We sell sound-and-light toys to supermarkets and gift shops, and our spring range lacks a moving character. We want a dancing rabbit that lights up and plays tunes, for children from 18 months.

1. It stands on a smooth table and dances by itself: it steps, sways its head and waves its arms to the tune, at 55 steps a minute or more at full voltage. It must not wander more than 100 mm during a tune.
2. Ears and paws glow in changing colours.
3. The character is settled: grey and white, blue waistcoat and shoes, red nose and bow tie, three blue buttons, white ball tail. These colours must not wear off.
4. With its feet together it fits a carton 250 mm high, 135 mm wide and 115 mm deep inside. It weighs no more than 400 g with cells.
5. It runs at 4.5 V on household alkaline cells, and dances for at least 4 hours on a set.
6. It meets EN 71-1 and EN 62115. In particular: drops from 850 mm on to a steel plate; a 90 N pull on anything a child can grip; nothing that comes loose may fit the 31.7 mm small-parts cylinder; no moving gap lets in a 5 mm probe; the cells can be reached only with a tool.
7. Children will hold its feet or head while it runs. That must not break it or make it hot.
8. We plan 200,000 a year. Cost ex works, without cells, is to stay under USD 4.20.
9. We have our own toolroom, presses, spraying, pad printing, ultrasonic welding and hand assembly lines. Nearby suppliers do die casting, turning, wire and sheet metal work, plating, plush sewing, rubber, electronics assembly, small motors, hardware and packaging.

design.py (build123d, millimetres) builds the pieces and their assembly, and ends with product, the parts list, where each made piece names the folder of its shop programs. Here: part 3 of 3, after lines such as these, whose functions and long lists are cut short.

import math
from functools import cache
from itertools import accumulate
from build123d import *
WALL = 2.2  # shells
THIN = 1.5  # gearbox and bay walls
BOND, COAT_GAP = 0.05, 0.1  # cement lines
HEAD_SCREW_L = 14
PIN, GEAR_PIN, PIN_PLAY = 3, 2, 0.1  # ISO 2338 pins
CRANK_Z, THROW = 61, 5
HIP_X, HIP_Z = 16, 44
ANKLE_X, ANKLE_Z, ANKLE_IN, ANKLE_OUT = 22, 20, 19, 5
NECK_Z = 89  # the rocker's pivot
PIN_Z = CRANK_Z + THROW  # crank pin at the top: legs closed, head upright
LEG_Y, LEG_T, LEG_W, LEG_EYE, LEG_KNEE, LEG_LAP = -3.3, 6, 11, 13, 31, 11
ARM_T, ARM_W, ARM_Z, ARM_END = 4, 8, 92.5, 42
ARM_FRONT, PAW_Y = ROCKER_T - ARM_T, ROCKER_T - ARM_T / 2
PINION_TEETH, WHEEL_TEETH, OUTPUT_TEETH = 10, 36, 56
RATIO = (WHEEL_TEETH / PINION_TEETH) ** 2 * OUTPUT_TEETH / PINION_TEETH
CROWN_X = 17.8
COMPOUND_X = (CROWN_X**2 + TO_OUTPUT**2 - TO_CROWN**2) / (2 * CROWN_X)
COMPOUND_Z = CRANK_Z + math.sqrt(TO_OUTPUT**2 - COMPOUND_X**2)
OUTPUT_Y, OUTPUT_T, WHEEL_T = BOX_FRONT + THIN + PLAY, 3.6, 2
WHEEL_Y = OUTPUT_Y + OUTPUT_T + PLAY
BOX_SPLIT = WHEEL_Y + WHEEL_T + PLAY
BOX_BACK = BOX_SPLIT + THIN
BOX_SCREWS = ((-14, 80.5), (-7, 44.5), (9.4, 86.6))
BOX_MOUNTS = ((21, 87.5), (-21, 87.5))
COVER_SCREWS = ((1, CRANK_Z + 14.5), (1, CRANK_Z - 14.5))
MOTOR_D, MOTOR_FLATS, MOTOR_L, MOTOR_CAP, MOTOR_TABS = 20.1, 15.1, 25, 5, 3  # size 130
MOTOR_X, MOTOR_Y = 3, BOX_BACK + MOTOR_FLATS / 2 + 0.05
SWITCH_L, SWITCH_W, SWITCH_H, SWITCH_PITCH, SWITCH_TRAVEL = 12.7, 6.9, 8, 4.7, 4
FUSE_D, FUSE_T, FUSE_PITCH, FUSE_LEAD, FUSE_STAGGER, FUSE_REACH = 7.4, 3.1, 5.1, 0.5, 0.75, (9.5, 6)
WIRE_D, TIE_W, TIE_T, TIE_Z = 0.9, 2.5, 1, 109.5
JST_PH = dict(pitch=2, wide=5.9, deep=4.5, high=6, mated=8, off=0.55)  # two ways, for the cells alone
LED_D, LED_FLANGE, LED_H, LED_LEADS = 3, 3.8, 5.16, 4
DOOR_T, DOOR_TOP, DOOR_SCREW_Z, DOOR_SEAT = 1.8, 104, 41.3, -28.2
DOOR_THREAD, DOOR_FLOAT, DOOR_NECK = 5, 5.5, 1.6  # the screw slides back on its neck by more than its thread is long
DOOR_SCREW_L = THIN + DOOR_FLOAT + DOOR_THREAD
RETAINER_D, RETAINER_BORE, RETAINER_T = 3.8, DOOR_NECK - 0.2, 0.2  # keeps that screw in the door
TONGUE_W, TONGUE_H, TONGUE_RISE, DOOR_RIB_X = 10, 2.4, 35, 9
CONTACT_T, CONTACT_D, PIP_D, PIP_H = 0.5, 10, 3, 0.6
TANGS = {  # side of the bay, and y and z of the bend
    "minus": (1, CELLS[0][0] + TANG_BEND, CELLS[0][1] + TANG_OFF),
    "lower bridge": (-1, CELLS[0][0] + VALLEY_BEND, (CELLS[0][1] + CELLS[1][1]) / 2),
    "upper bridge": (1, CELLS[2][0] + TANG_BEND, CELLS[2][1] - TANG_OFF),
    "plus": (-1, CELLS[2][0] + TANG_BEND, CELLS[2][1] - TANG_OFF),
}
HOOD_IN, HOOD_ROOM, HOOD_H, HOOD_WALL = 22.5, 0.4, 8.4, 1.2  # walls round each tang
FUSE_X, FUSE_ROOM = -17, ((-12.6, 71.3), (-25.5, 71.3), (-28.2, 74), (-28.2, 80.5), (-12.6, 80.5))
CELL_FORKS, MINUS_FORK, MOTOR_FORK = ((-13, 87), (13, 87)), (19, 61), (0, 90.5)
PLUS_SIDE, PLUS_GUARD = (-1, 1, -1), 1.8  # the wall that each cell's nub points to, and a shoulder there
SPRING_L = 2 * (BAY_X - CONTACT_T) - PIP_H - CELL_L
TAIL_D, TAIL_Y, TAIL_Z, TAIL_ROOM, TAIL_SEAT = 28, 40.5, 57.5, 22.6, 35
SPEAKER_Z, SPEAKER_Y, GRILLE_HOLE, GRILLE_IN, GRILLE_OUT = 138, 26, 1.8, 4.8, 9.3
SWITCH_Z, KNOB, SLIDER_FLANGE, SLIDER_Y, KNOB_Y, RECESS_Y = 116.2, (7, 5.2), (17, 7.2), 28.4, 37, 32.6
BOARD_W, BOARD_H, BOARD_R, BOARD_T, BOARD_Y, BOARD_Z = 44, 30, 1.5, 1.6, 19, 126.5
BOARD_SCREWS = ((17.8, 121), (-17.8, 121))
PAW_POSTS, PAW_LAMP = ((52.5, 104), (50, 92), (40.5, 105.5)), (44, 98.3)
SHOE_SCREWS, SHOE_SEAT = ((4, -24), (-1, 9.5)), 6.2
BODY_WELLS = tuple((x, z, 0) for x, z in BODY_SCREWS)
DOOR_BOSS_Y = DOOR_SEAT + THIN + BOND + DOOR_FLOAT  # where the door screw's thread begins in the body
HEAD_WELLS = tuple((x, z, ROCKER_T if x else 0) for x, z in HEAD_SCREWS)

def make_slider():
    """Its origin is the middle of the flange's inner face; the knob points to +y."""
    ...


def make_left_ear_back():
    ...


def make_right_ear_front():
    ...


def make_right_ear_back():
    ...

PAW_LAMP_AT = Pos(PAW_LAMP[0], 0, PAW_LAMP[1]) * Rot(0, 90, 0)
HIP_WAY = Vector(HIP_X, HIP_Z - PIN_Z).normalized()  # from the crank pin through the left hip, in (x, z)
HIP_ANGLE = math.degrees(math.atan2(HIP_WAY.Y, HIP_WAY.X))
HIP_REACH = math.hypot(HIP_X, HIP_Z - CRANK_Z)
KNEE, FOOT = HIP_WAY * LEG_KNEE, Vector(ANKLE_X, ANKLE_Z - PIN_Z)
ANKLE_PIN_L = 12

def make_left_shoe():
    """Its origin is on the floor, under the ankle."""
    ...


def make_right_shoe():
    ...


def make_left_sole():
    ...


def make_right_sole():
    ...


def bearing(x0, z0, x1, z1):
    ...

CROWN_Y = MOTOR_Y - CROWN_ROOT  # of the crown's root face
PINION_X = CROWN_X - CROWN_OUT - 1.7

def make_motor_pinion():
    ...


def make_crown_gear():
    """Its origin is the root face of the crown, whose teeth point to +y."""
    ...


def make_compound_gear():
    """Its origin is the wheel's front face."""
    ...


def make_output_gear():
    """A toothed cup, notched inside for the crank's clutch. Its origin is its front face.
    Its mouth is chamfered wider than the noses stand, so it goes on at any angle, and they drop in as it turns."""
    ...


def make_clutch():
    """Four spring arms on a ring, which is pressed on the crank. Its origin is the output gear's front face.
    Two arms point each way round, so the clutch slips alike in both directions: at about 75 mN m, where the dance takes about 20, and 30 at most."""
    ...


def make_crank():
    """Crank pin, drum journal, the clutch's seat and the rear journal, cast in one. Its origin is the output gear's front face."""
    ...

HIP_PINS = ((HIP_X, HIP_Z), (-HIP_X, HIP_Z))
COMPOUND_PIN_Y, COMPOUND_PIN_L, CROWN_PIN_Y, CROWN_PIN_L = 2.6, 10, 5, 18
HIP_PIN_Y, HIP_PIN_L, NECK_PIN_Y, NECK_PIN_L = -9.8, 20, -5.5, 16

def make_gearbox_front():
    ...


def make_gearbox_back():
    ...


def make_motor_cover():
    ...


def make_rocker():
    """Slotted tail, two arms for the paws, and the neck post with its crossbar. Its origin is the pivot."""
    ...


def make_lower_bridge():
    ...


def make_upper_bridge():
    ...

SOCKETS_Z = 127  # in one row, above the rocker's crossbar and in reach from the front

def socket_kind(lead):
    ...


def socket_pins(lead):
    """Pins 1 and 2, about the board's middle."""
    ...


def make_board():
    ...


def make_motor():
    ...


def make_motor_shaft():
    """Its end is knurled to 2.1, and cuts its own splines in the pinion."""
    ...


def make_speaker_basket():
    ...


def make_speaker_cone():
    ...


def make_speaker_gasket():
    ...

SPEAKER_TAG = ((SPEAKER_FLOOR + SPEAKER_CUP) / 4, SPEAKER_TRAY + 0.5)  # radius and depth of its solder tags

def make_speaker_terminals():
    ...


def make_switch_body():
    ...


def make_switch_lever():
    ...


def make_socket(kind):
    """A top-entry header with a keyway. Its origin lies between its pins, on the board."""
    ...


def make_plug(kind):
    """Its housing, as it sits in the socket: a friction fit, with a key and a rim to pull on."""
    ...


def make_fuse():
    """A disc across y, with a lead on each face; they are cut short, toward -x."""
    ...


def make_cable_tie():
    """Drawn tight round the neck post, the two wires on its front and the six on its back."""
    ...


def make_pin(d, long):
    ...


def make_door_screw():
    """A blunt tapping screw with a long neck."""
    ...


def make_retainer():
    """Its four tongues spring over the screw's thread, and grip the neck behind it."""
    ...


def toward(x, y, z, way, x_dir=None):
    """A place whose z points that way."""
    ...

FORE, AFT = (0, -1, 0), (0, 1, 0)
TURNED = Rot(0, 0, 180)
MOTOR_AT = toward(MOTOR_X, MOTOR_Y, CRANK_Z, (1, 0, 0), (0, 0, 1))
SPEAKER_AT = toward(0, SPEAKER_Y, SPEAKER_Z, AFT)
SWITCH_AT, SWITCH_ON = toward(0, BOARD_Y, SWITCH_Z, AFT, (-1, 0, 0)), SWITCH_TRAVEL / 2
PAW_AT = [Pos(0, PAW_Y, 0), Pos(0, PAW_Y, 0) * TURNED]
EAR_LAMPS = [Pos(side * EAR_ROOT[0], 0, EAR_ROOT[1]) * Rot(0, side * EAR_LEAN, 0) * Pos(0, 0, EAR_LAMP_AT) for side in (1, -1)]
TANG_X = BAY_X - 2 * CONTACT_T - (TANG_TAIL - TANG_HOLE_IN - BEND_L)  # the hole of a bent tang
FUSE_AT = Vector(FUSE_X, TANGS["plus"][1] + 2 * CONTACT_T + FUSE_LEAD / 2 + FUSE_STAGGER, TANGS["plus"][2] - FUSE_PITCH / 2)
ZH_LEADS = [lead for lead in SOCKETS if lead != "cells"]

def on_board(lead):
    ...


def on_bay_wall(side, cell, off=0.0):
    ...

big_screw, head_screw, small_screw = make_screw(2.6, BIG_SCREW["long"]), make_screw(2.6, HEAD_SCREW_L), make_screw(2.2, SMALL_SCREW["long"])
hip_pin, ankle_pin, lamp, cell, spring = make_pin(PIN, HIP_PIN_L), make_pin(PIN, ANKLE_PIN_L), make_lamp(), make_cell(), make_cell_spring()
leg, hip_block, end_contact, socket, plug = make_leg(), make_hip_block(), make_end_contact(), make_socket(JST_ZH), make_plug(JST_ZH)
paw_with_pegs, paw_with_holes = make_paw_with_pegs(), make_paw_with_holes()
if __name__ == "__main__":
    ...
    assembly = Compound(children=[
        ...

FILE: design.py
        make_left_ear_back(),  # Left ear back-1
        make_right_ear_front(),  # Right ear front-1
        make_right_ear_back(),  # Right ear back-1
        *[at * paw_with_pegs for at in PAW_AT],  # Paw peg half
        *[at * paw_with_holes for at in PAW_AT],  # Paw hole half
        Pos(0, 0, NECK_Z) * make_rocker(),  # Rocker-1
        Pos(0, PAW_Y, TIE_Z) * make_cable_tie(),  # Cable tie-1
        Pos(0, LEG_Y, PIN_Z) * leg,  # Leg-1
        Pos(0, LEG_Y, PIN_Z) * TURNED * leg,  # Leg-2
        *[Pos(side * HIP_X, LEG_Y, HIP_Z) * Rot(0, -side * HIP_ANGLE, 0) * hip_block for side in (1, -1)],  # Hip block
        Pos(ANKLE_X, 0, 0) * make_left_shoe(),  # Left shoe-1
        Pos(-ANKLE_X, 0, 0) * make_right_shoe(),  # Right shoe-1
        Pos(ANKLE_X, 0, 0) * make_left_sole(),  # Left sole-1
        Pos(-ANKLE_X, 0, 0) * make_right_sole(),  # Right sole-1
        make_gearbox_front(),  # Gearbox front-1
        make_gearbox_back(),  # Gearbox back-1
        make_motor_cover(),  # Motor cover-1
        Pos(0, OUTPUT_Y, CRANK_Z) * make_crank(),  # Crank-1
        Pos(0, OUTPUT_Y, CRANK_Z) * make_clutch(),  # Clutch-1
        Pos(0, OUTPUT_Y, CRANK_Z) * make_output_gear(),  # Output gear-1
        Pos(COMPOUND_X, WHEEL_Y, COMPOUND_Z) * make_compound_gear(),  # Compound gear-1
        Pos(CROWN_X, CROWN_Y, CRANK_Z) * make_crown_gear(),  # Crown gear-1
        MOTOR_AT * Pos(0, 0, PINION_X - MOTOR_X) * make_motor_pinion(),  # Motor pinion-1
        MOTOR_AT * make_motor(),  # Motor-1
        MOTOR_AT * make_motor_shaft(),  # Motor shaft-1
        toward(COMPOUND_X, COMPOUND_PIN_Y, COMPOUND_Z, AFT) * make_pin(GEAR_PIN, COMPOUND_PIN_L),  # Compound pin-1
        toward(CROWN_X, CROWN_PIN_Y, CRANK_Z, AFT) * make_pin(GEAR_PIN, CROWN_PIN_L),  # Crown pin-1
        toward(0, NECK_PIN_Y, NECK_Z, AFT) * make_pin(PIN, NECK_PIN_L),  # Neck pin-1
        *[toward(x, HIP_PIN_Y, z, AFT) * hip_pin for x, z in HIP_PINS],  # Hip pin
        *[toward(side * ANKLE_X, LEG_Y - ANKLE_PIN_L / 2, ANKLE_Z, AFT) * ankle_pin for side in (1, -1)],  # Ankle pin
        on_bay_wall(1, 0) * end_contact,  # End contact-1
        on_bay_wall(-1, 2) * end_contact,  # End contact-2
        Pos(FUSE_AT) * make_fuse(),  # Fuse-1
        on_bay_wall(-1, 0) * make_lower_bridge(),  # Lower bridge-1
        on_bay_wall(1, 1) * make_upper_bridge(),  # Upper bridge-1
        *[on_bay_wall(-side, k, CONTACT_T) * spring for k, side in enumerate(PLUS_SIDE)],  # Cell spring
        *[on_bay_wall(-side, k, CONTACT_T + SPRING_L) * cell for k, side in enumerate(PLUS_SIDE)],  # Cell
        toward(0, BOARD_Y, BOARD_Z, FORE) * make_board(),  # Board-1
        on_board("cells") * make_socket(JST_PH),  # Supply socket-1
        on_board("cells") * make_plug(JST_PH),  # Supply plug-1
        *[on_board(lead) * socket for lead in ZH_LEADS],  # Lead socket
        *[on_board(lead) * plug for lead in ZH_LEADS],  # Lead plug
        SWITCH_AT * make_switch_body(),  # Switch body-1
        SWITCH_AT * make_switch_lever(),  # Switch lever-1
        Pos(SWITCH_ON, SLIDER_Y, SWITCH_Z) * make_slider(),  # Slider-1
        SPEAKER_AT * make_speaker_basket(),  # Speaker basket-1
        SPEAKER_AT * make_speaker_cone(),  # Speaker cone-1
        SPEAKER_AT * make_speaker_gasket(),  # Speaker gasket-1
        SPEAKER_AT * make_speaker_terminals(),  # Speaker terminals-1
        EAR_LAMPS[0] * lamp,  # Left ear lamp-1
        EAR_LAMPS[1] * lamp,  # Right ear lamp-1
        *[at * PAW_LAMP_AT * lamp for at in PAW_AT],  # Paw lamp
        *[toward(x, y + WALL, z, AFT) * big_screw for x, z, y in BODY_WELLS],  # Body screw
        *[toward(x, y + WALL, z, AFT) * head_screw for x, z, y in HEAD_WELLS],  # Head screw
        *[toward(side * (ANKLE_X + x), y, SHOE_SEAT - WALL, (0, 0, -1)) * big_screw for side in (1, -1) for x, y in SHOE_SCREWS],  # Sole screw
        toward(0, TAIL_SEAT, TAIL_Z, FORE) * big_screw,  # Tail screw-1
        toward(0, DOOR_SEAT, DOOR_SCREW_Z, FORE) * make_door_screw(),  # Door screw-1
        toward(0, DOOR_BOSS_Y - BOND, DOOR_SCREW_Z, FORE) * make_retainer(),  # Screw retainer-1
        *[toward(x, BOX_BACK, z, AFT) * small_screw for x, z in BOX_SCREWS],  # Gearbox screw
        *[toward(x, MOTOR_Y + THIN, z, AFT) * small_screw for x, z in COVER_SCREWS],  # Cover screw
        *[toward(x, BOX_SPLIT, z, FORE) * small_screw for x, z in BOX_MOUNTS],  # Mount screw
        *[toward(x, BOARD_Y - BOARD_T, z, FORE) * small_screw for x, z in BOARD_SCREWS],  # Board screw
    ])

    def made(folder, finish, material="ABS", **more):
        return {"folder": folder, "material": material, "finish": finish, **more}

    def put(copies, way=None, travel=40, **more):
        return {"put": [copies] if isinstance(copies, str) else copies, **({"from": way, "travel": travel} if way else {}), **more}

    def copies(name, count):
        return [f"{name}-{k + 1}" for k in range(count)]

    def plug_of(lead, pole):
        """The last two points of a wire, which runs straight into its plug. A lamp's plus is pin 2, all others' pin 1."""
        x, y = socket_pins(lead)[pole if lead in ("cells", "motor", "speaker") else 1 - pole][0], BOARD_Y - BOARD_T - socket_kind(lead)["mated"]
        return [["rocker", [x, y - 1.5, SOCKETS_Z], AFT], ["rocker", [x, y, SOCKETS_Z], AFT]]

    def wire(pole, *through):
        return {"d": WIRE_D, "finish": ("red plastic", "black plastic")[pole], "through": list(through)}

    def up_the_neck(lane, lead, pole):
        """Under the cable tie, in its lane before or behind the post, then in a loop to its plug."""
        plug, face = plug_of(lead, pole), -1 if lead == "cells" else 1
        x, y, plug_x = lane * (WIRE_D + 0.1), PAW_Y + face * (ARM_T + WIRE_D + 0.1) / 2, plug[0][1][0]
        loop = [["rocker", [(x + plug_x) / 2, y + face, SOCKETS_Z - 6], (plug_x - x, -face, 14)], ["rocker", [plug_x, -5, SOCKETS_Z + 4], ABOVE],
                ["rocker", [plug_x, -1, SOCKETS_Z + 8], AFT], ["rocker", [plug_x, 3, SOCKETS_Z + 4], BELOW]]
        return [["rocker", [x, y, TIE_Z - 3], ABOVE], ["rocker", [x, y, TIE_Z + 2], ABOVE], *loop, *plug]

    def body_wire(lead, pole, lane, *through):
        """From its last fork in the body, through a slack bight, to the tie on the rocker."""
        bight = ([lane * 6, -11, 97.5], (-lane, 0, 1)) if lead == "cells" else ([lane * 1.6, 16, 98], ABOVE)
        return wire(pole, *[["body", *point] for point in (*through, bight)], *up_the_neck(lane, lead, pole))

    def over_the_bay(fork):
        x, z = CELL_FORKS[fork]
        return [([x * 1.15, -2, z - 4], (-x / 25, -0.25, 1)), ([x, -3.7, z], (0, -0.8, 1))]

    def paw_wire(side, pair, pole):
        off = pole - 0.5
        return wire(pole, ["rocker", [side * (PAW_LAMP[0] - LED_LEADS), PAW_Y, PAW_LAMP[1] - 2.4 * off], (-side, 0, 0)], ["rocker", [side * 32.3, PAW_Y + off, 97.3], (-side, 0, 0)], ["rocker", [side * 25, PAW_Y + off, 97.3], (-side, 0, 0)],
                    ["rocker", [side * 21, 4 + off, 96.4], (-side, 0.4, -0.6)], ["rocker", [side * 15, 4.4 + off, 94], (-side, 0, 0)], ["rocker", [side * 8, 4.2 + off, 96.5], (-side, 0, 0.8)], *up_the_neck(side * (2 - off), pair, pole))

    def ear_wire(side, pair, pole):
        at, plug = EAR_LAMPS[side < 0], plug_of(pair, pole)
        lead = (at * Pos(1.2 - 2.4 * pole, 0, -LED_LEADS)).position
        return wire(pole, ["rocker", lead, (at * Pos(0, 0, -LED_LEADS - 1)).position - (at * Pos(0, 0, -LED_LEADS)).position], ["rocker", [side * 13.5 + 1.5 - 3 * pole, -4, 146], (side * 0.3, 0, -1)],
                    ["rocker", [plug[0][1][0], 3, SOCKETS_Z + 5], (0, 0.4, -1)], *plug)

    def speaker_wire(pole):
        x, plug = 1.35 * (2 * pole - 1), plug_of("speaker", pole)
        return wire(pole, ["rocker", [x, SPEAKER_Y - SPEAKER_TAG[1] - 0.8, SPEAKER_Z + SPEAKER_TAG[0]], FORE], ["rocker", [plug[0][1][0], 5, SOCKETS_Z + 7], BELOW], *plug)

    def plugs(*leads):
        return [f"Lead plug-{ZH_LEADS.index(lead) + 1}" for lead in leads]

    def ear_steps(side):
        return {"group": f"{side} ear", "steps": [put(f"{side} ear back-1"), put(f"{side} ear lamp-1", FORE, 10), put(f"{side} ear front-1", FORE, 10)]}

    def leg_steps(side, n):
        shin = Vector((FOOT - KNEE).X * (1 if n == 1 else -1), 0, (FOOT - KNEE).Y).normalized()
        return {"group": f"{side} leg", "steps": [
            put(f"Leg-{n}"), put(f"{side} shoe-1", shin), {"put": [f"Ankle pin-{n}"], "path": [[0, -11, 0], [0, 0, -25]]}, put(f"{side} sole-1", BELOW, 30),
            put(copies("Sole screw", 4)[2 * n - 2:2 * n], BELOW, 15)]}

    def leg_joints(side, sign):
        """Hip, lift and ankle, from the body down; a positive angle swings the foot outward.
        The floor sets the ankle, which runs through its range alone only when the toy is picked up."""
        hip, out = [sign * HIP_X, LEG_Y, HIP_Z], [0, -sign, 0]
        return [
            {"name": f"{side} hip", "type": "hinge", "on": "body", "moves": f"{side} hip block", "at": hip, "axis": out, "range": [HIP_MIDDLE - HIP_SWING, HIP_MIDDLE + HIP_SWING]},
            {"name": f"{side} lift", "type": "slide", "on": f"{side} hip block", "moves": f"{side} leg", "at": hip, "axis": [sign * HIP_WAY.X, 0, HIP_WAY.Y], "range": [LIFT_MIDDLE - THROW - 0.05, LIFT_MIDDLE + THROW + 0.05]},
            {"name": f"{side} ankle", "type": "hinge", "on": f"{side} leg", "moves": f"{side} shoe", "at": [sign * ANKLE_X, LEG_Y, ANKLE_Z], "axis": out, "range": [-ANKLE_IN, ANKLE_OUT], "holds_by": "load", "lifted": True},
        ]

    def from_the_floor(joints):
        return [{**j, "on": j["moves"], "moves": j["on"], "axis": [-v for v in j["axis"]]} for j in joints[::-1]]

    def dance_step(crank):
        """The ankles' angles at which both shoes lie flat on the floor, while the body leans."""
        pin, legs = Vector(0, CRANK_Z) + Vector(0, THROW).rotate(Axis.Z, -crank), []
        for side in (1, -1):
            swing = bearing(side * pin.X, pin.Y, HIP_X, HIP_Z) - HIP_ANGLE
            foot = FOOT.rotate(Axis.Z, swing)
            legs.append((swing, pin.X + side * foot.X, pin.Y + foot.Y))
        lean = bearing(*legs[1][1:], *legs[0][1:])
        return {"move": {"crank": crank, "left ankle": lean - legs[0][0], "right ankle": -lean - legs[1][0]}, "seconds": STEP / CRANK_SPEED, "steady": True}

    GREY, WHITE, BLUE, RED, NATURAL = "#b4b3ba plastic", "#f2f0ee plastic", "#1450c8 plastic", "#d81e18 plastic", "#ece6d2 plastic"
    ACETAL, ABOVE, BELOW, LEFT, RIGHT = "acetal (POM)", (0, 0, 1), (0, 0, -1), (1, 0, 0), (-1, 0, 0)
    MOTOR = "small brushed DC motor 130, slow winding, 4.5 V, 5400 rpm, knurled shaft"  # 5.7 ohm; it stalls at 5.3 mN m and 0.8 A
    SPEAKER = "small loudspeaker 28 x 5, 8 ohm, 0.5 W"
    SWITCH = "slide switch SPDT, 12.7 x 6.9, 4 mm travel, lever 4"

    LAMP, NYLON = {"bought": "LED 3"}, {"material": "PA66", "finish": "white plastic"}
    BIG, SMALL = {"bought": "TAPPING 2.6x8"}, {"bought": "TAPPING 2.2x6.5"}
    NECK_SWING = math.degrees(math.asin(THROW / (NECK_Z - CRANK_Z)))
    HIP_SWING = math.degrees(math.asin(THROW / HIP_REACH)) + 0.05
    HIP_MIDDLE, LIFT_MIDDLE = bearing(0, CRANK_Z, HIP_X, HIP_Z) - HIP_ANGLE, math.hypot(HIP_X, HIP_Z - PIN_Z) - HIP_REACH
    GEARING_YIELD = 0.65
    MOTOR_RATED, MOTOR_RPM, CLUTCH_SLIPS = 0.0006, 4700, 0.075  # N m, its speed under that load at 4.5 V, and N m at the crank
    CRANK_SPEED = 6 * MOTOR_RPM / RATIO  # 65 turns a minute, 79 at most on new cells; from about 100 it would throw itself off one foot
    STEP, DANCE_TURNS = 20, 3
    TERMINAL_X, TERMINAL_Z = MOTOR_X - MOTOR_L - MOTOR_TABS, MOTOR_D * 0.33

    product = {
        "name": "Dancing light-up rabbit",
        "yearly": 200000,
        "pieces": {
            "Body back": made("body_back", GREY), "Body front": made("body_front", GREY), "Belly door": made("belly_door", WHITE),
            "Buttons": made("buttons", BLUE), "Bow tie": made("bow_tie", RED), "Tail": made("tail", WHITE),
            "Waistcoat back": made("waistcoat_back", BLUE), "Waistcoat left": made("waistcoat_left", BLUE), "Waistcoat right": made("waistcoat_right", BLUE),
            "Face shell": made("face_shell", GREY), "Head back": made("head_back", GREY), "Nose": made("nose", RED), "Slider": made("slider", BLUE),
            "Left ear front": made("left_ear_front", "clear", "PC"), "Left ear back": made("left_ear_back", "clear", "PC"),
            "Right ear front": made("right_ear_front", "clear", "PC"), "Right ear back": made("right_ear_back", "clear", "PC"),
            "Paw peg half": made("paw_with_pegs", "clear", "PC"), "Paw hole half": made("paw_with_holes", "clear", "PC"),
            "Rocker": made("rocker", NATURAL, "PA6"), "Leg": made("leg", BLUE, "PA6"), "Hip block": made("hip_block", "white plastic", ACETAL),
            "Left shoe": made("left_shoe", BLUE), "Right shoe": made("right_shoe", BLUE), "Left sole": made("left_sole", BLUE), "Right sole": made("right_sole", BLUE),
            "Gearbox front": made("gearbox_front", NATURAL, "PA66-GF30"), "Gearbox back": made("gearbox_back", NATURAL, "PA66-GF30"), "Motor cover": made("motor_cover", NATURAL),
            "Crank": made("crank", "zinc steel", "zinc (Zamak 3)"), "Clutch": made("clutch", "white plastic", ACETAL), "Output gear": made("output_gear", "white plastic", ACETAL), "Compound gear": made("compound_gear", "white plastic", ACETAL),
            "Crown gear": made("crown_gear", "white plastic", ACETAL), "Motor pinion": made("motor_pinion", "white plastic", ACETAL),
            "End contact": made("end_contact", "nickel", "steel DC01", set=True), "Lower bridge": made("lower_bridge", "nickel", "steel DC01", set=True), "Upper bridge": made("upper_bridge", "nickel", "steel DC01", set=True),
            "Cell spring": made("cell_spring", "nickel", "spring steel"),
            "Board": made("board", "green", "FR4"),
            "Motor": {"bought": MOTOR, "material": "steel", "finish": "zinc steel", "grams": 16.6},
            "Motor shaft": {"bought": MOTOR, "material": "steel", "finish": "steel", "grams": 0.27},
            "Speaker basket": {"bought": SPEAKER, "material": "zinc steel", "finish": "zinc steel", "grams": 5.2},
            "Speaker cone": {"bought": SPEAKER, "material": "paper or polyester film", "finish": "black", "grams": 0.16, "flexible": True},
            "Speaker gasket": {"bought": SPEAKER, "material": "grey board", "finish": "grey", "grams": 0.08},
            "Speaker terminals": {"bought": SPEAKER, "material": "epoxy board with solder pads", "finish": "green", "grams": 0.03},
            "Switch body": {"bought": SWITCH, "material": "zinc steel", "finish": "zinc steel", "grams": 1.5},
            "Switch lever": {"bought": SWITCH, "material": "pom", "finish": "black plastic", "grams": 0.1},
            "Left ear lamp": {**LAMP, "finish": "green"}, "Right ear lamp": {**LAMP, "finish": "red"}, "Paw lamp": {**LAMP, "finish": "red"},
            "Cable tie": {"bought": "cable tie 2.5 x 100, cut short", "material": "PA66", "finish": "white plastic", "grams": 0.15, "flexible": True},
            "Fuse": {"bought": "resettable fuse 0.4 A, 60 V, radial disc 7.4 x 3.1", "material": "epoxy", "finish": "yellow plastic", "grams": 0.25},
            "Supply socket": {"bought": "header JST B2B-PH-K, 2 ways, 2 A", **NYLON, "grams": 0.13}, "Supply plug": {"bought": "plug JST PHR-2, 2 ways, 2 A", **NYLON, "grams": 0.12},
            "Lead socket": {"bought": "header JST B2B-ZR, 2 ways, 1 A", **NYLON, "grams": 0.07}, "Lead plug": {"bought": "plug JST ZHR-2, 2 ways, 1 A", **NYLON, "grams": 0.05},
            "Cell": {"bought": "CELL AA", "grams": 23},
            "Compound pin": {"bought": f"ISO2338 {GEAR_PIN}x{COMPOUND_PIN_L}"}, "Crown pin": {"bought": f"ISO2338 {GEAR_PIN}x{CROWN_PIN_L}"},
            "Neck pin": {"bought": f"ISO2338 {PIN}x{NECK_PIN_L}"}, "Hip pin": {"bought": f"ISO2338 {PIN}x{HIP_PIN_L}"}, "Ankle pin": {"bought": f"ISO2338 {PIN}x{ANKLE_PIN_L}"},
            "Body screw": BIG, "Head screw": {"bought": f"TAPPING 2.6x{HEAD_SCREW_L}"}, "Sole screw": BIG, "Tail screw": BIG,
            "Door screw": {"bought": f"captive tapping screw 2.2 x {DOOR_SCREW_L}, pan head, necked", "material": "steel", "finish": "zinc steel", "grams": 0.3,
                           "threads": [{"male": True, "d": 2.2, "pitch": -0.8, "from": [0, 0, DOOR_THREAD - DOOR_SCREW_L], "to": [0, 0, -DOOR_SCREW_L]}]},
            "Screw retainer": {"bought": f"push-on retaining washer for a captive screw 2.2, {RETAINER_D} x {RETAINER_T}", "material": "spring steel", "finish": "zinc steel", "grams": 0.014, "flexible": True},
            "Gearbox screw": SMALL, "Cover screw": SMALL, "Mount screw": SMALL, "Board screw": SMALL,
        },
        "bodies": {
            "left shoe": ["Left shoe-1", "Left sole-1", "Ankle pin-1", "Sole screw-1", "Sole screw-2"],
            "body": [*[f"{name}-1" for name in ("Body back", "Body front", "Belly door", "Buttons", "Bow tie", "Tail", "Waistcoat back", "Waistcoat left", "Waistcoat right", "Gearbox front", "Gearbox back",
                                                "Motor cover", "Motor", "Compound pin", "Crown pin", "Neck pin", "Lower bridge", "Upper bridge", "Fuse", "Tail screw", "Door screw", "Screw retainer")],
                     *copies("Hip pin", 2), *copies("End contact", 2), *copies("Cell spring", 3), *copies("Cell", 3),
                     *copies("Body screw", 4), *copies("Gearbox screw", 3), *copies("Cover screw", 2), *copies("Mount screw", 2)],
            "crank": ["Crank-1", "Clutch-1", "Output gear-1"],
            "compound gear": ["Compound gear-1"],
            "crown gear": ["Crown gear-1"],
            "rotor": ["Motor shaft-1", "Motor pinion-1"],
            "rocker": ["Rocker-1", "Cable tie-1", "Face shell-1", "Head back-1", "Nose-1", "Board-1", "Switch body-1", *copies("Head screw", 3), *copies("Board screw", 2),
                       *[f"Speaker {part}-1" for part in ("basket", "cone", "gasket", "terminals")], *[f"{side} ear {part}-1" for side in ("Left", "Right") for part in ("front", "back", "lamp")],
                       *copies("Paw peg half", 2), *copies("Paw hole half", 2), *copies("Paw lamp", 2), "Supply socket-1", "Supply plug-1", *copies("Lead socket", 6), *copies("Lead plug", 6)],
            "slider": ["Slider-1", "Switch lever-1"],
            "left hip block": ["Hip block-1"],
            "right hip block": ["Hip block-2"],
            "left leg": ["Leg-1"],
            "right leg": ["Leg-2"],
            "right shoe": ["Right shoe-1", "Right sole-1", "Ankle pin-2", "Sole screw-3", "Sole screw-4"],
        },
        "joins": [
            ["Buttons-1", "Belly door-1", "glue"],
            ["Bow tie-1", "Belly door-1", "stake"], ["Nose-1", "Face shell-1", "stake"],  # cemented too, and their pegs melted over behind
            ["Waistcoat back-1", "Body back-1", "glue"], ["Waistcoat left-1", "Body front-1", "glue"], ["Waistcoat right-1", "Body front-1", "glue"],
            # The clear halves are pinned together by the pegs in their posts, and solvent cemented on pegs and rim
            *[[f"{side} ear front-1", f"{side} ear back-1", "glue"] for side in ("Left", "Right")],
            *[[f"Paw peg half-{n}", f"Paw hole half-{n}", "glue"] for n in (1, 2)],
            *[[socket, "Board-1", "solder"] for socket in ("Supply socket-1", *copies("Lead socket", 6))],
            ["Supply plug-1", "Supply socket-1", "press"], *[[plug, socket, "press"] for plug, socket in zip(copies("Lead plug", 6), copies("Lead socket", 6))],
            ["Clutch-1", "Crank-1", "press"], ["Motor pinion-1", "Motor shaft-1", "press"], ["Cable tie-1", "Rocker-1", "tie"], ["Screw retainer-1", "Door screw-1", "clamp"],
            *[[contact, "Body front-1", "stake"] for contact in ("End contact-1", "End contact-2", "Lower bridge-1", "Upper bridge-1")],
            ["Cell spring-1", "End contact-1", "solder"], ["Cell spring-2", "Lower bridge-1", "solder"], ["Cell spring-3", "Upper bridge-1", "solder"],
            ["Speaker gasket-1", "Head back-1", "glue"], ["Switch body-1", "Board-1", "solder"], ["Fuse-1", "End contact-2", "solder"],
        ],
        "joints": [
            *from_the_floor(leg_joints("left", 1)), *leg_joints("right", -1),
            {"name": "crank", "type": "hinge", "on": "body", "moves": "crank", "at": [0, OUTPUT_Y, CRANK_Z], "axis": AFT},
            {"name": "compound gear", "type": "hinge", "on": "body", "moves": "compound gear", "at": [COMPOUND_X, WHEEL_Y, COMPOUND_Z], "axis": AFT},
            {"name": "crown gear", "type": "hinge", "on": "body", "moves": "crown gear", "at": [CROWN_X, CROWN_Y, CRANK_Z], "axis": AFT},
            {"name": "motor", "type": "hinge", "on": "body", "moves": "rotor", "at": [MOTOR_X, MOTOR_Y, CRANK_Z], "axis": LEFT},
            {"name": "neck and arms", "type": "hinge", "on": "body", "moves": "rocker", "at": [0, PAW_Y, NECK_Z], "axis": AFT, "range": [-NECK_SWING, NECK_SWING]},
            {"name": "switch", "type": "slide", "on": "rocker", "moves": "slider", "at": [SWITCH_ON, BOARD_Y + SWITCH_H, SWITCH_Z], "axis": RIGHT, "range": [0, SWITCH_TRAVEL], "holds_by": ["Switch lever-1", "Switch body-1"]},
        ],
        "stops": [{"joint": f"{side.lower()} ankle", "at": end, "between": [f"{side} shoe-1", f"Leg-{n}"]} for side, n in (("Left", 1), ("Right", 2)) for end in (-ANKLE_IN, ANKLE_OUT)],
        "loops": [
            {"between": ["left leg", "crank"], "at": [0, LEG_Y - LEG_T / 4, PIN_Z], "axis": AFT},
            {"between": ["right leg", "crank"], "at": [0, LEG_Y + LEG_T / 4, PIN_Z], "axis": AFT},
            {"between": ["rocker", "crank"], "type": "slot", "at": [0, PAW_Y, PIN_Z], "axis": AFT, "along": [0, 0, 1]},
        ],
        "couples": [
            {"follows": "compound gear", "drive": "crank", "ratio": -OUTPUT_TEETH / PINION_TEETH, "between": ["Compound gear-1", "Output gear-1"]},
            {"follows": "crown gear", "drive": "compound gear", "ratio": -WHEEL_TEETH / PINION_TEETH, "between": ["Crown gear-1", "Compound gear-1"]},
            {"follows": "motor", "drive": "crown gear", "ratio": -WHEEL_TEETH / PINION_TEETH, "between": ["Motor pinion-1", "Crown gear-1"]},
        ],
        "drives": [{"joint": "crank", "by": ["Motor-1", "Motor shaft-1"], "rated": MOTOR_RATED * RATIO * GEARING_YIELD, "peak": CLUTCH_SLIPS, "speed": CRANK_SPEED}],
        # One rail: three AA cells, 4.5 V, 0.3 A while it dances, through a 0.4 A resettable fuse at the plus contact, the supply plug, the switch and a transistor that guards against reversed cells.
        # Motor: a bridge of four 4 A MOSFETs, the motor pair, through the neck; 0.13 A, and 0.8 A as it starts. A held toy slips its clutch at 0.27 A and 0.4 W, for which 1.6 V are enough.
        # Speaker: the voice chip U1, a push-pull stage of four transistors, the speaker pair, in the head.
        # Four lamps: a pin of U1 and a resistor each, the ear and paw pairs, all on the rocker.
        # The switch is the only control, and breaks the plus lead. There is no brake, encoder, sensor or fan.
        "cables": [
            body_wire("cells", 0, -0.5, (FUSE_AT + (0.5 - FUSE_REACH[1], FUSE_STAGGER + FUSE_LEAD, -FUSE_PITCH / 2), (0, 0.2, 1)), ([-HOOD_IN, 0.6, FUSE_ROOM[-1][1] + 0.5], (0.2, -0.3, 1)), ([-19, -1.2, 82.9], (1, -0.4, 0.1)), *over_the_bay(0)[1:]),
            body_wire("cells", 1, 0.5, ([TANG_X, TANGS["minus"][1] + 1.4, TANGS["minus"][2]], RIGHT), ([MINUS_FORK[0], -6.2, MINUS_FORK[1]], ABOVE), ([MINUS_FORK[0], -5.6, 72], (0, 0.3, 1)), ([17.5, -1.8, 79], (-0.4, 0.2, 1)), *over_the_bay(1)),
            body_wire("motor", 0, 0.5, ([TERMINAL_X + 1, MOTOR_Y, CRANK_Z + TERMINAL_Z], (0, 0.2, 1)), ([-15, 19.5, 79], (1, -0.2, 0.4)), ([MOTOR_FORK[0], BOX_BACK + 2.2, MOTOR_FORK[1] - 1], ABOVE)),
            body_wire("motor", 1, -0.5, ([TERMINAL_X, MOTOR_Y, CRANK_Z - TERMINAL_Z], RIGHT), ([-28.5, MOTOR_Y, CRANK_Z], ABOVE), ([-25, 19, 74], (0.7, 0, 1)), ([-15.5, 17.5, 80], (1, -0.2, 0.4)), ([MOTOR_FORK[0], BOX_BACK + 1, MOTOR_FORK[1] - 1], ABOVE)),
            *[paw_wire(side, pair, pole) for side, pair in ((1, "left paw"), (-1, "right paw")) for pole in (0, 1)],
            *[ear_wire(side, pair, pole) for side, pair in ((1, "left ear"), (-1, "right ear")) for pole in (0, 1)],
            speaker_wire(0), speaker_wire(1),
        ],
        "order": [
            {"group": "motor", "steps": [put(["Motor-1", "Motor shaft-1"]), put("Motor pinion-1", LEFT, 10)]},
            {"group": "crank", "steps": [put("Crank-1"), put("Clutch-1", AFT, 10)]},
            {"group": "gearbox", "steps": [
                put("Gearbox front-1"), put("@crank", AFT, 25), put("Output gear-1", AFT, 12), put("Compound pin-1", AFT, 12), put("Compound gear-1", AFT, 12),
                put("Gearbox back-1", AFT, 12), put(copies("Gearbox screw", 3), AFT, 20), put("Crown pin-1", AFT, 20), put("Crown gear-1", AFT, 20),
                put("@motor", AFT, 20), put("Motor cover-1", AFT, 12), put(copies("Cover screw", 2), AFT, 20)]},
            {"group": "arms", "steps": [
                put("Rocker-1"), put("Paw peg half-1", FORE, 15), put("Paw lamp-1", AFT, 15), put("Paw hole half-1", AFT, 15),
                put("Paw peg half-2", AFT, 15), put("Paw lamp-2", FORE, 15), put("Paw hole half-2", FORE, 15)]},
            leg_steps("Left", 1), leg_steps("Right", 2),
            {"group": "minus contact", "steps": [put("End contact-1"), put("Cell spring-1", RIGHT, 5)]},
            {"group": "lower bridge", "steps": [put("Lower bridge-1"), put("Cell spring-2", LEFT, 5)]},
            {"group": "upper bridge", "steps": [put("Upper bridge-1"), put("Cell spring-3", RIGHT, 5)]},
            {"group": "front", "steps": [put("Body front-1"), put("@minus contact", FORE), put("@lower bridge", FORE), put("@upper bridge", FORE), put("End contact-2", FORE), put("Fuse-1", AFT, 15)]},
            {"group": "board", "steps": [put("Board-1"), put(["Supply socket-1", *copies("Lead socket", 6)], FORE, 10), put(["Switch body-1", "Switch lever-1"], AFT, 10), put("Slider-1", AFT, 10)]},
            {"group": "head back", "steps": [
                put("Head back-1"), put([f"Speaker {part}-1" for part in ("basket", "cone", "gasket", "terminals")], FORE), put("@board", FORE), put(copies("Board screw", 2), FORE), put(plugs("speaker"), FORE)]},
            ear_steps("Left"), ear_steps("Right"),
            {"group": "face", "steps": [put("Face shell-1"), put("Nose-1", FORE, 10)]},
            {"group": "door", "steps": [put("Belly door-1"), put("Buttons-1", AFT), put("Bow tie-1", FORE, 15)]},
            put("Body back-1"), put("Tail-1", AFT, 20), put("Tail screw-1", FORE, 45),
            put("@gearbox", FORE), put(copies("Mount screw", 2), FORE), put([*copies("Hip pin", 2), "Neck pin-1"], FORE, 25),
            put("@arms", FORE, 25), put("@Right leg", FORE, 70), put("@Left leg", FORE, 70), put(copies("Hip block", 2), FORE, 12),
            put("@front", FORE, 50), put(copies("Body screw", 4), AFT, 45),
            put("Waistcoat back-1", AFT, 60), put(["Waistcoat left-1", "Waistcoat right-1"], FORE),
            put("Cable tie-1", in_place="tied"), put("@head back", AFT, 50), put(["Supply plug-1", *plugs("motor", "left paw", "right paw")], FORE),
            put("@Left ear", FORE, 15), put("@Right ear", FORE, 15), put(plugs("left ear", "right ear"), FORE), put("@face", FORE, 50), put(copies("Head screw", 3), AFT, 45),
            put("Cell-3", FORE), put("Cell-2", FORE), put("Cell-1", FORE), put("Screw retainer-1", FORE, 20),
            put("@door", (0, -math.cos(math.radians(TONGUE_RISE)), -math.sin(math.radians(TONGUE_RISE))), 35), put("Door screw-1", FORE, 20),
        ],
        "show": [{"light": True, "seconds": 0.2}, *[dance_step(crank) for crank in range(STEP, 360 * DANCE_TURNS + 1, STEP)], {"light": True, "seconds": 0.2},
                 *[dance_step(crank) for crank in range(360 * DANCE_TURNS - STEP, -1, -STEP)], {"move": {"switch": SWITCH_TRAVEL}, "seconds": 0.3}],
        "spec": {"size": [119, 100, 220], "grams": 358, "volts": 4.5},
    }
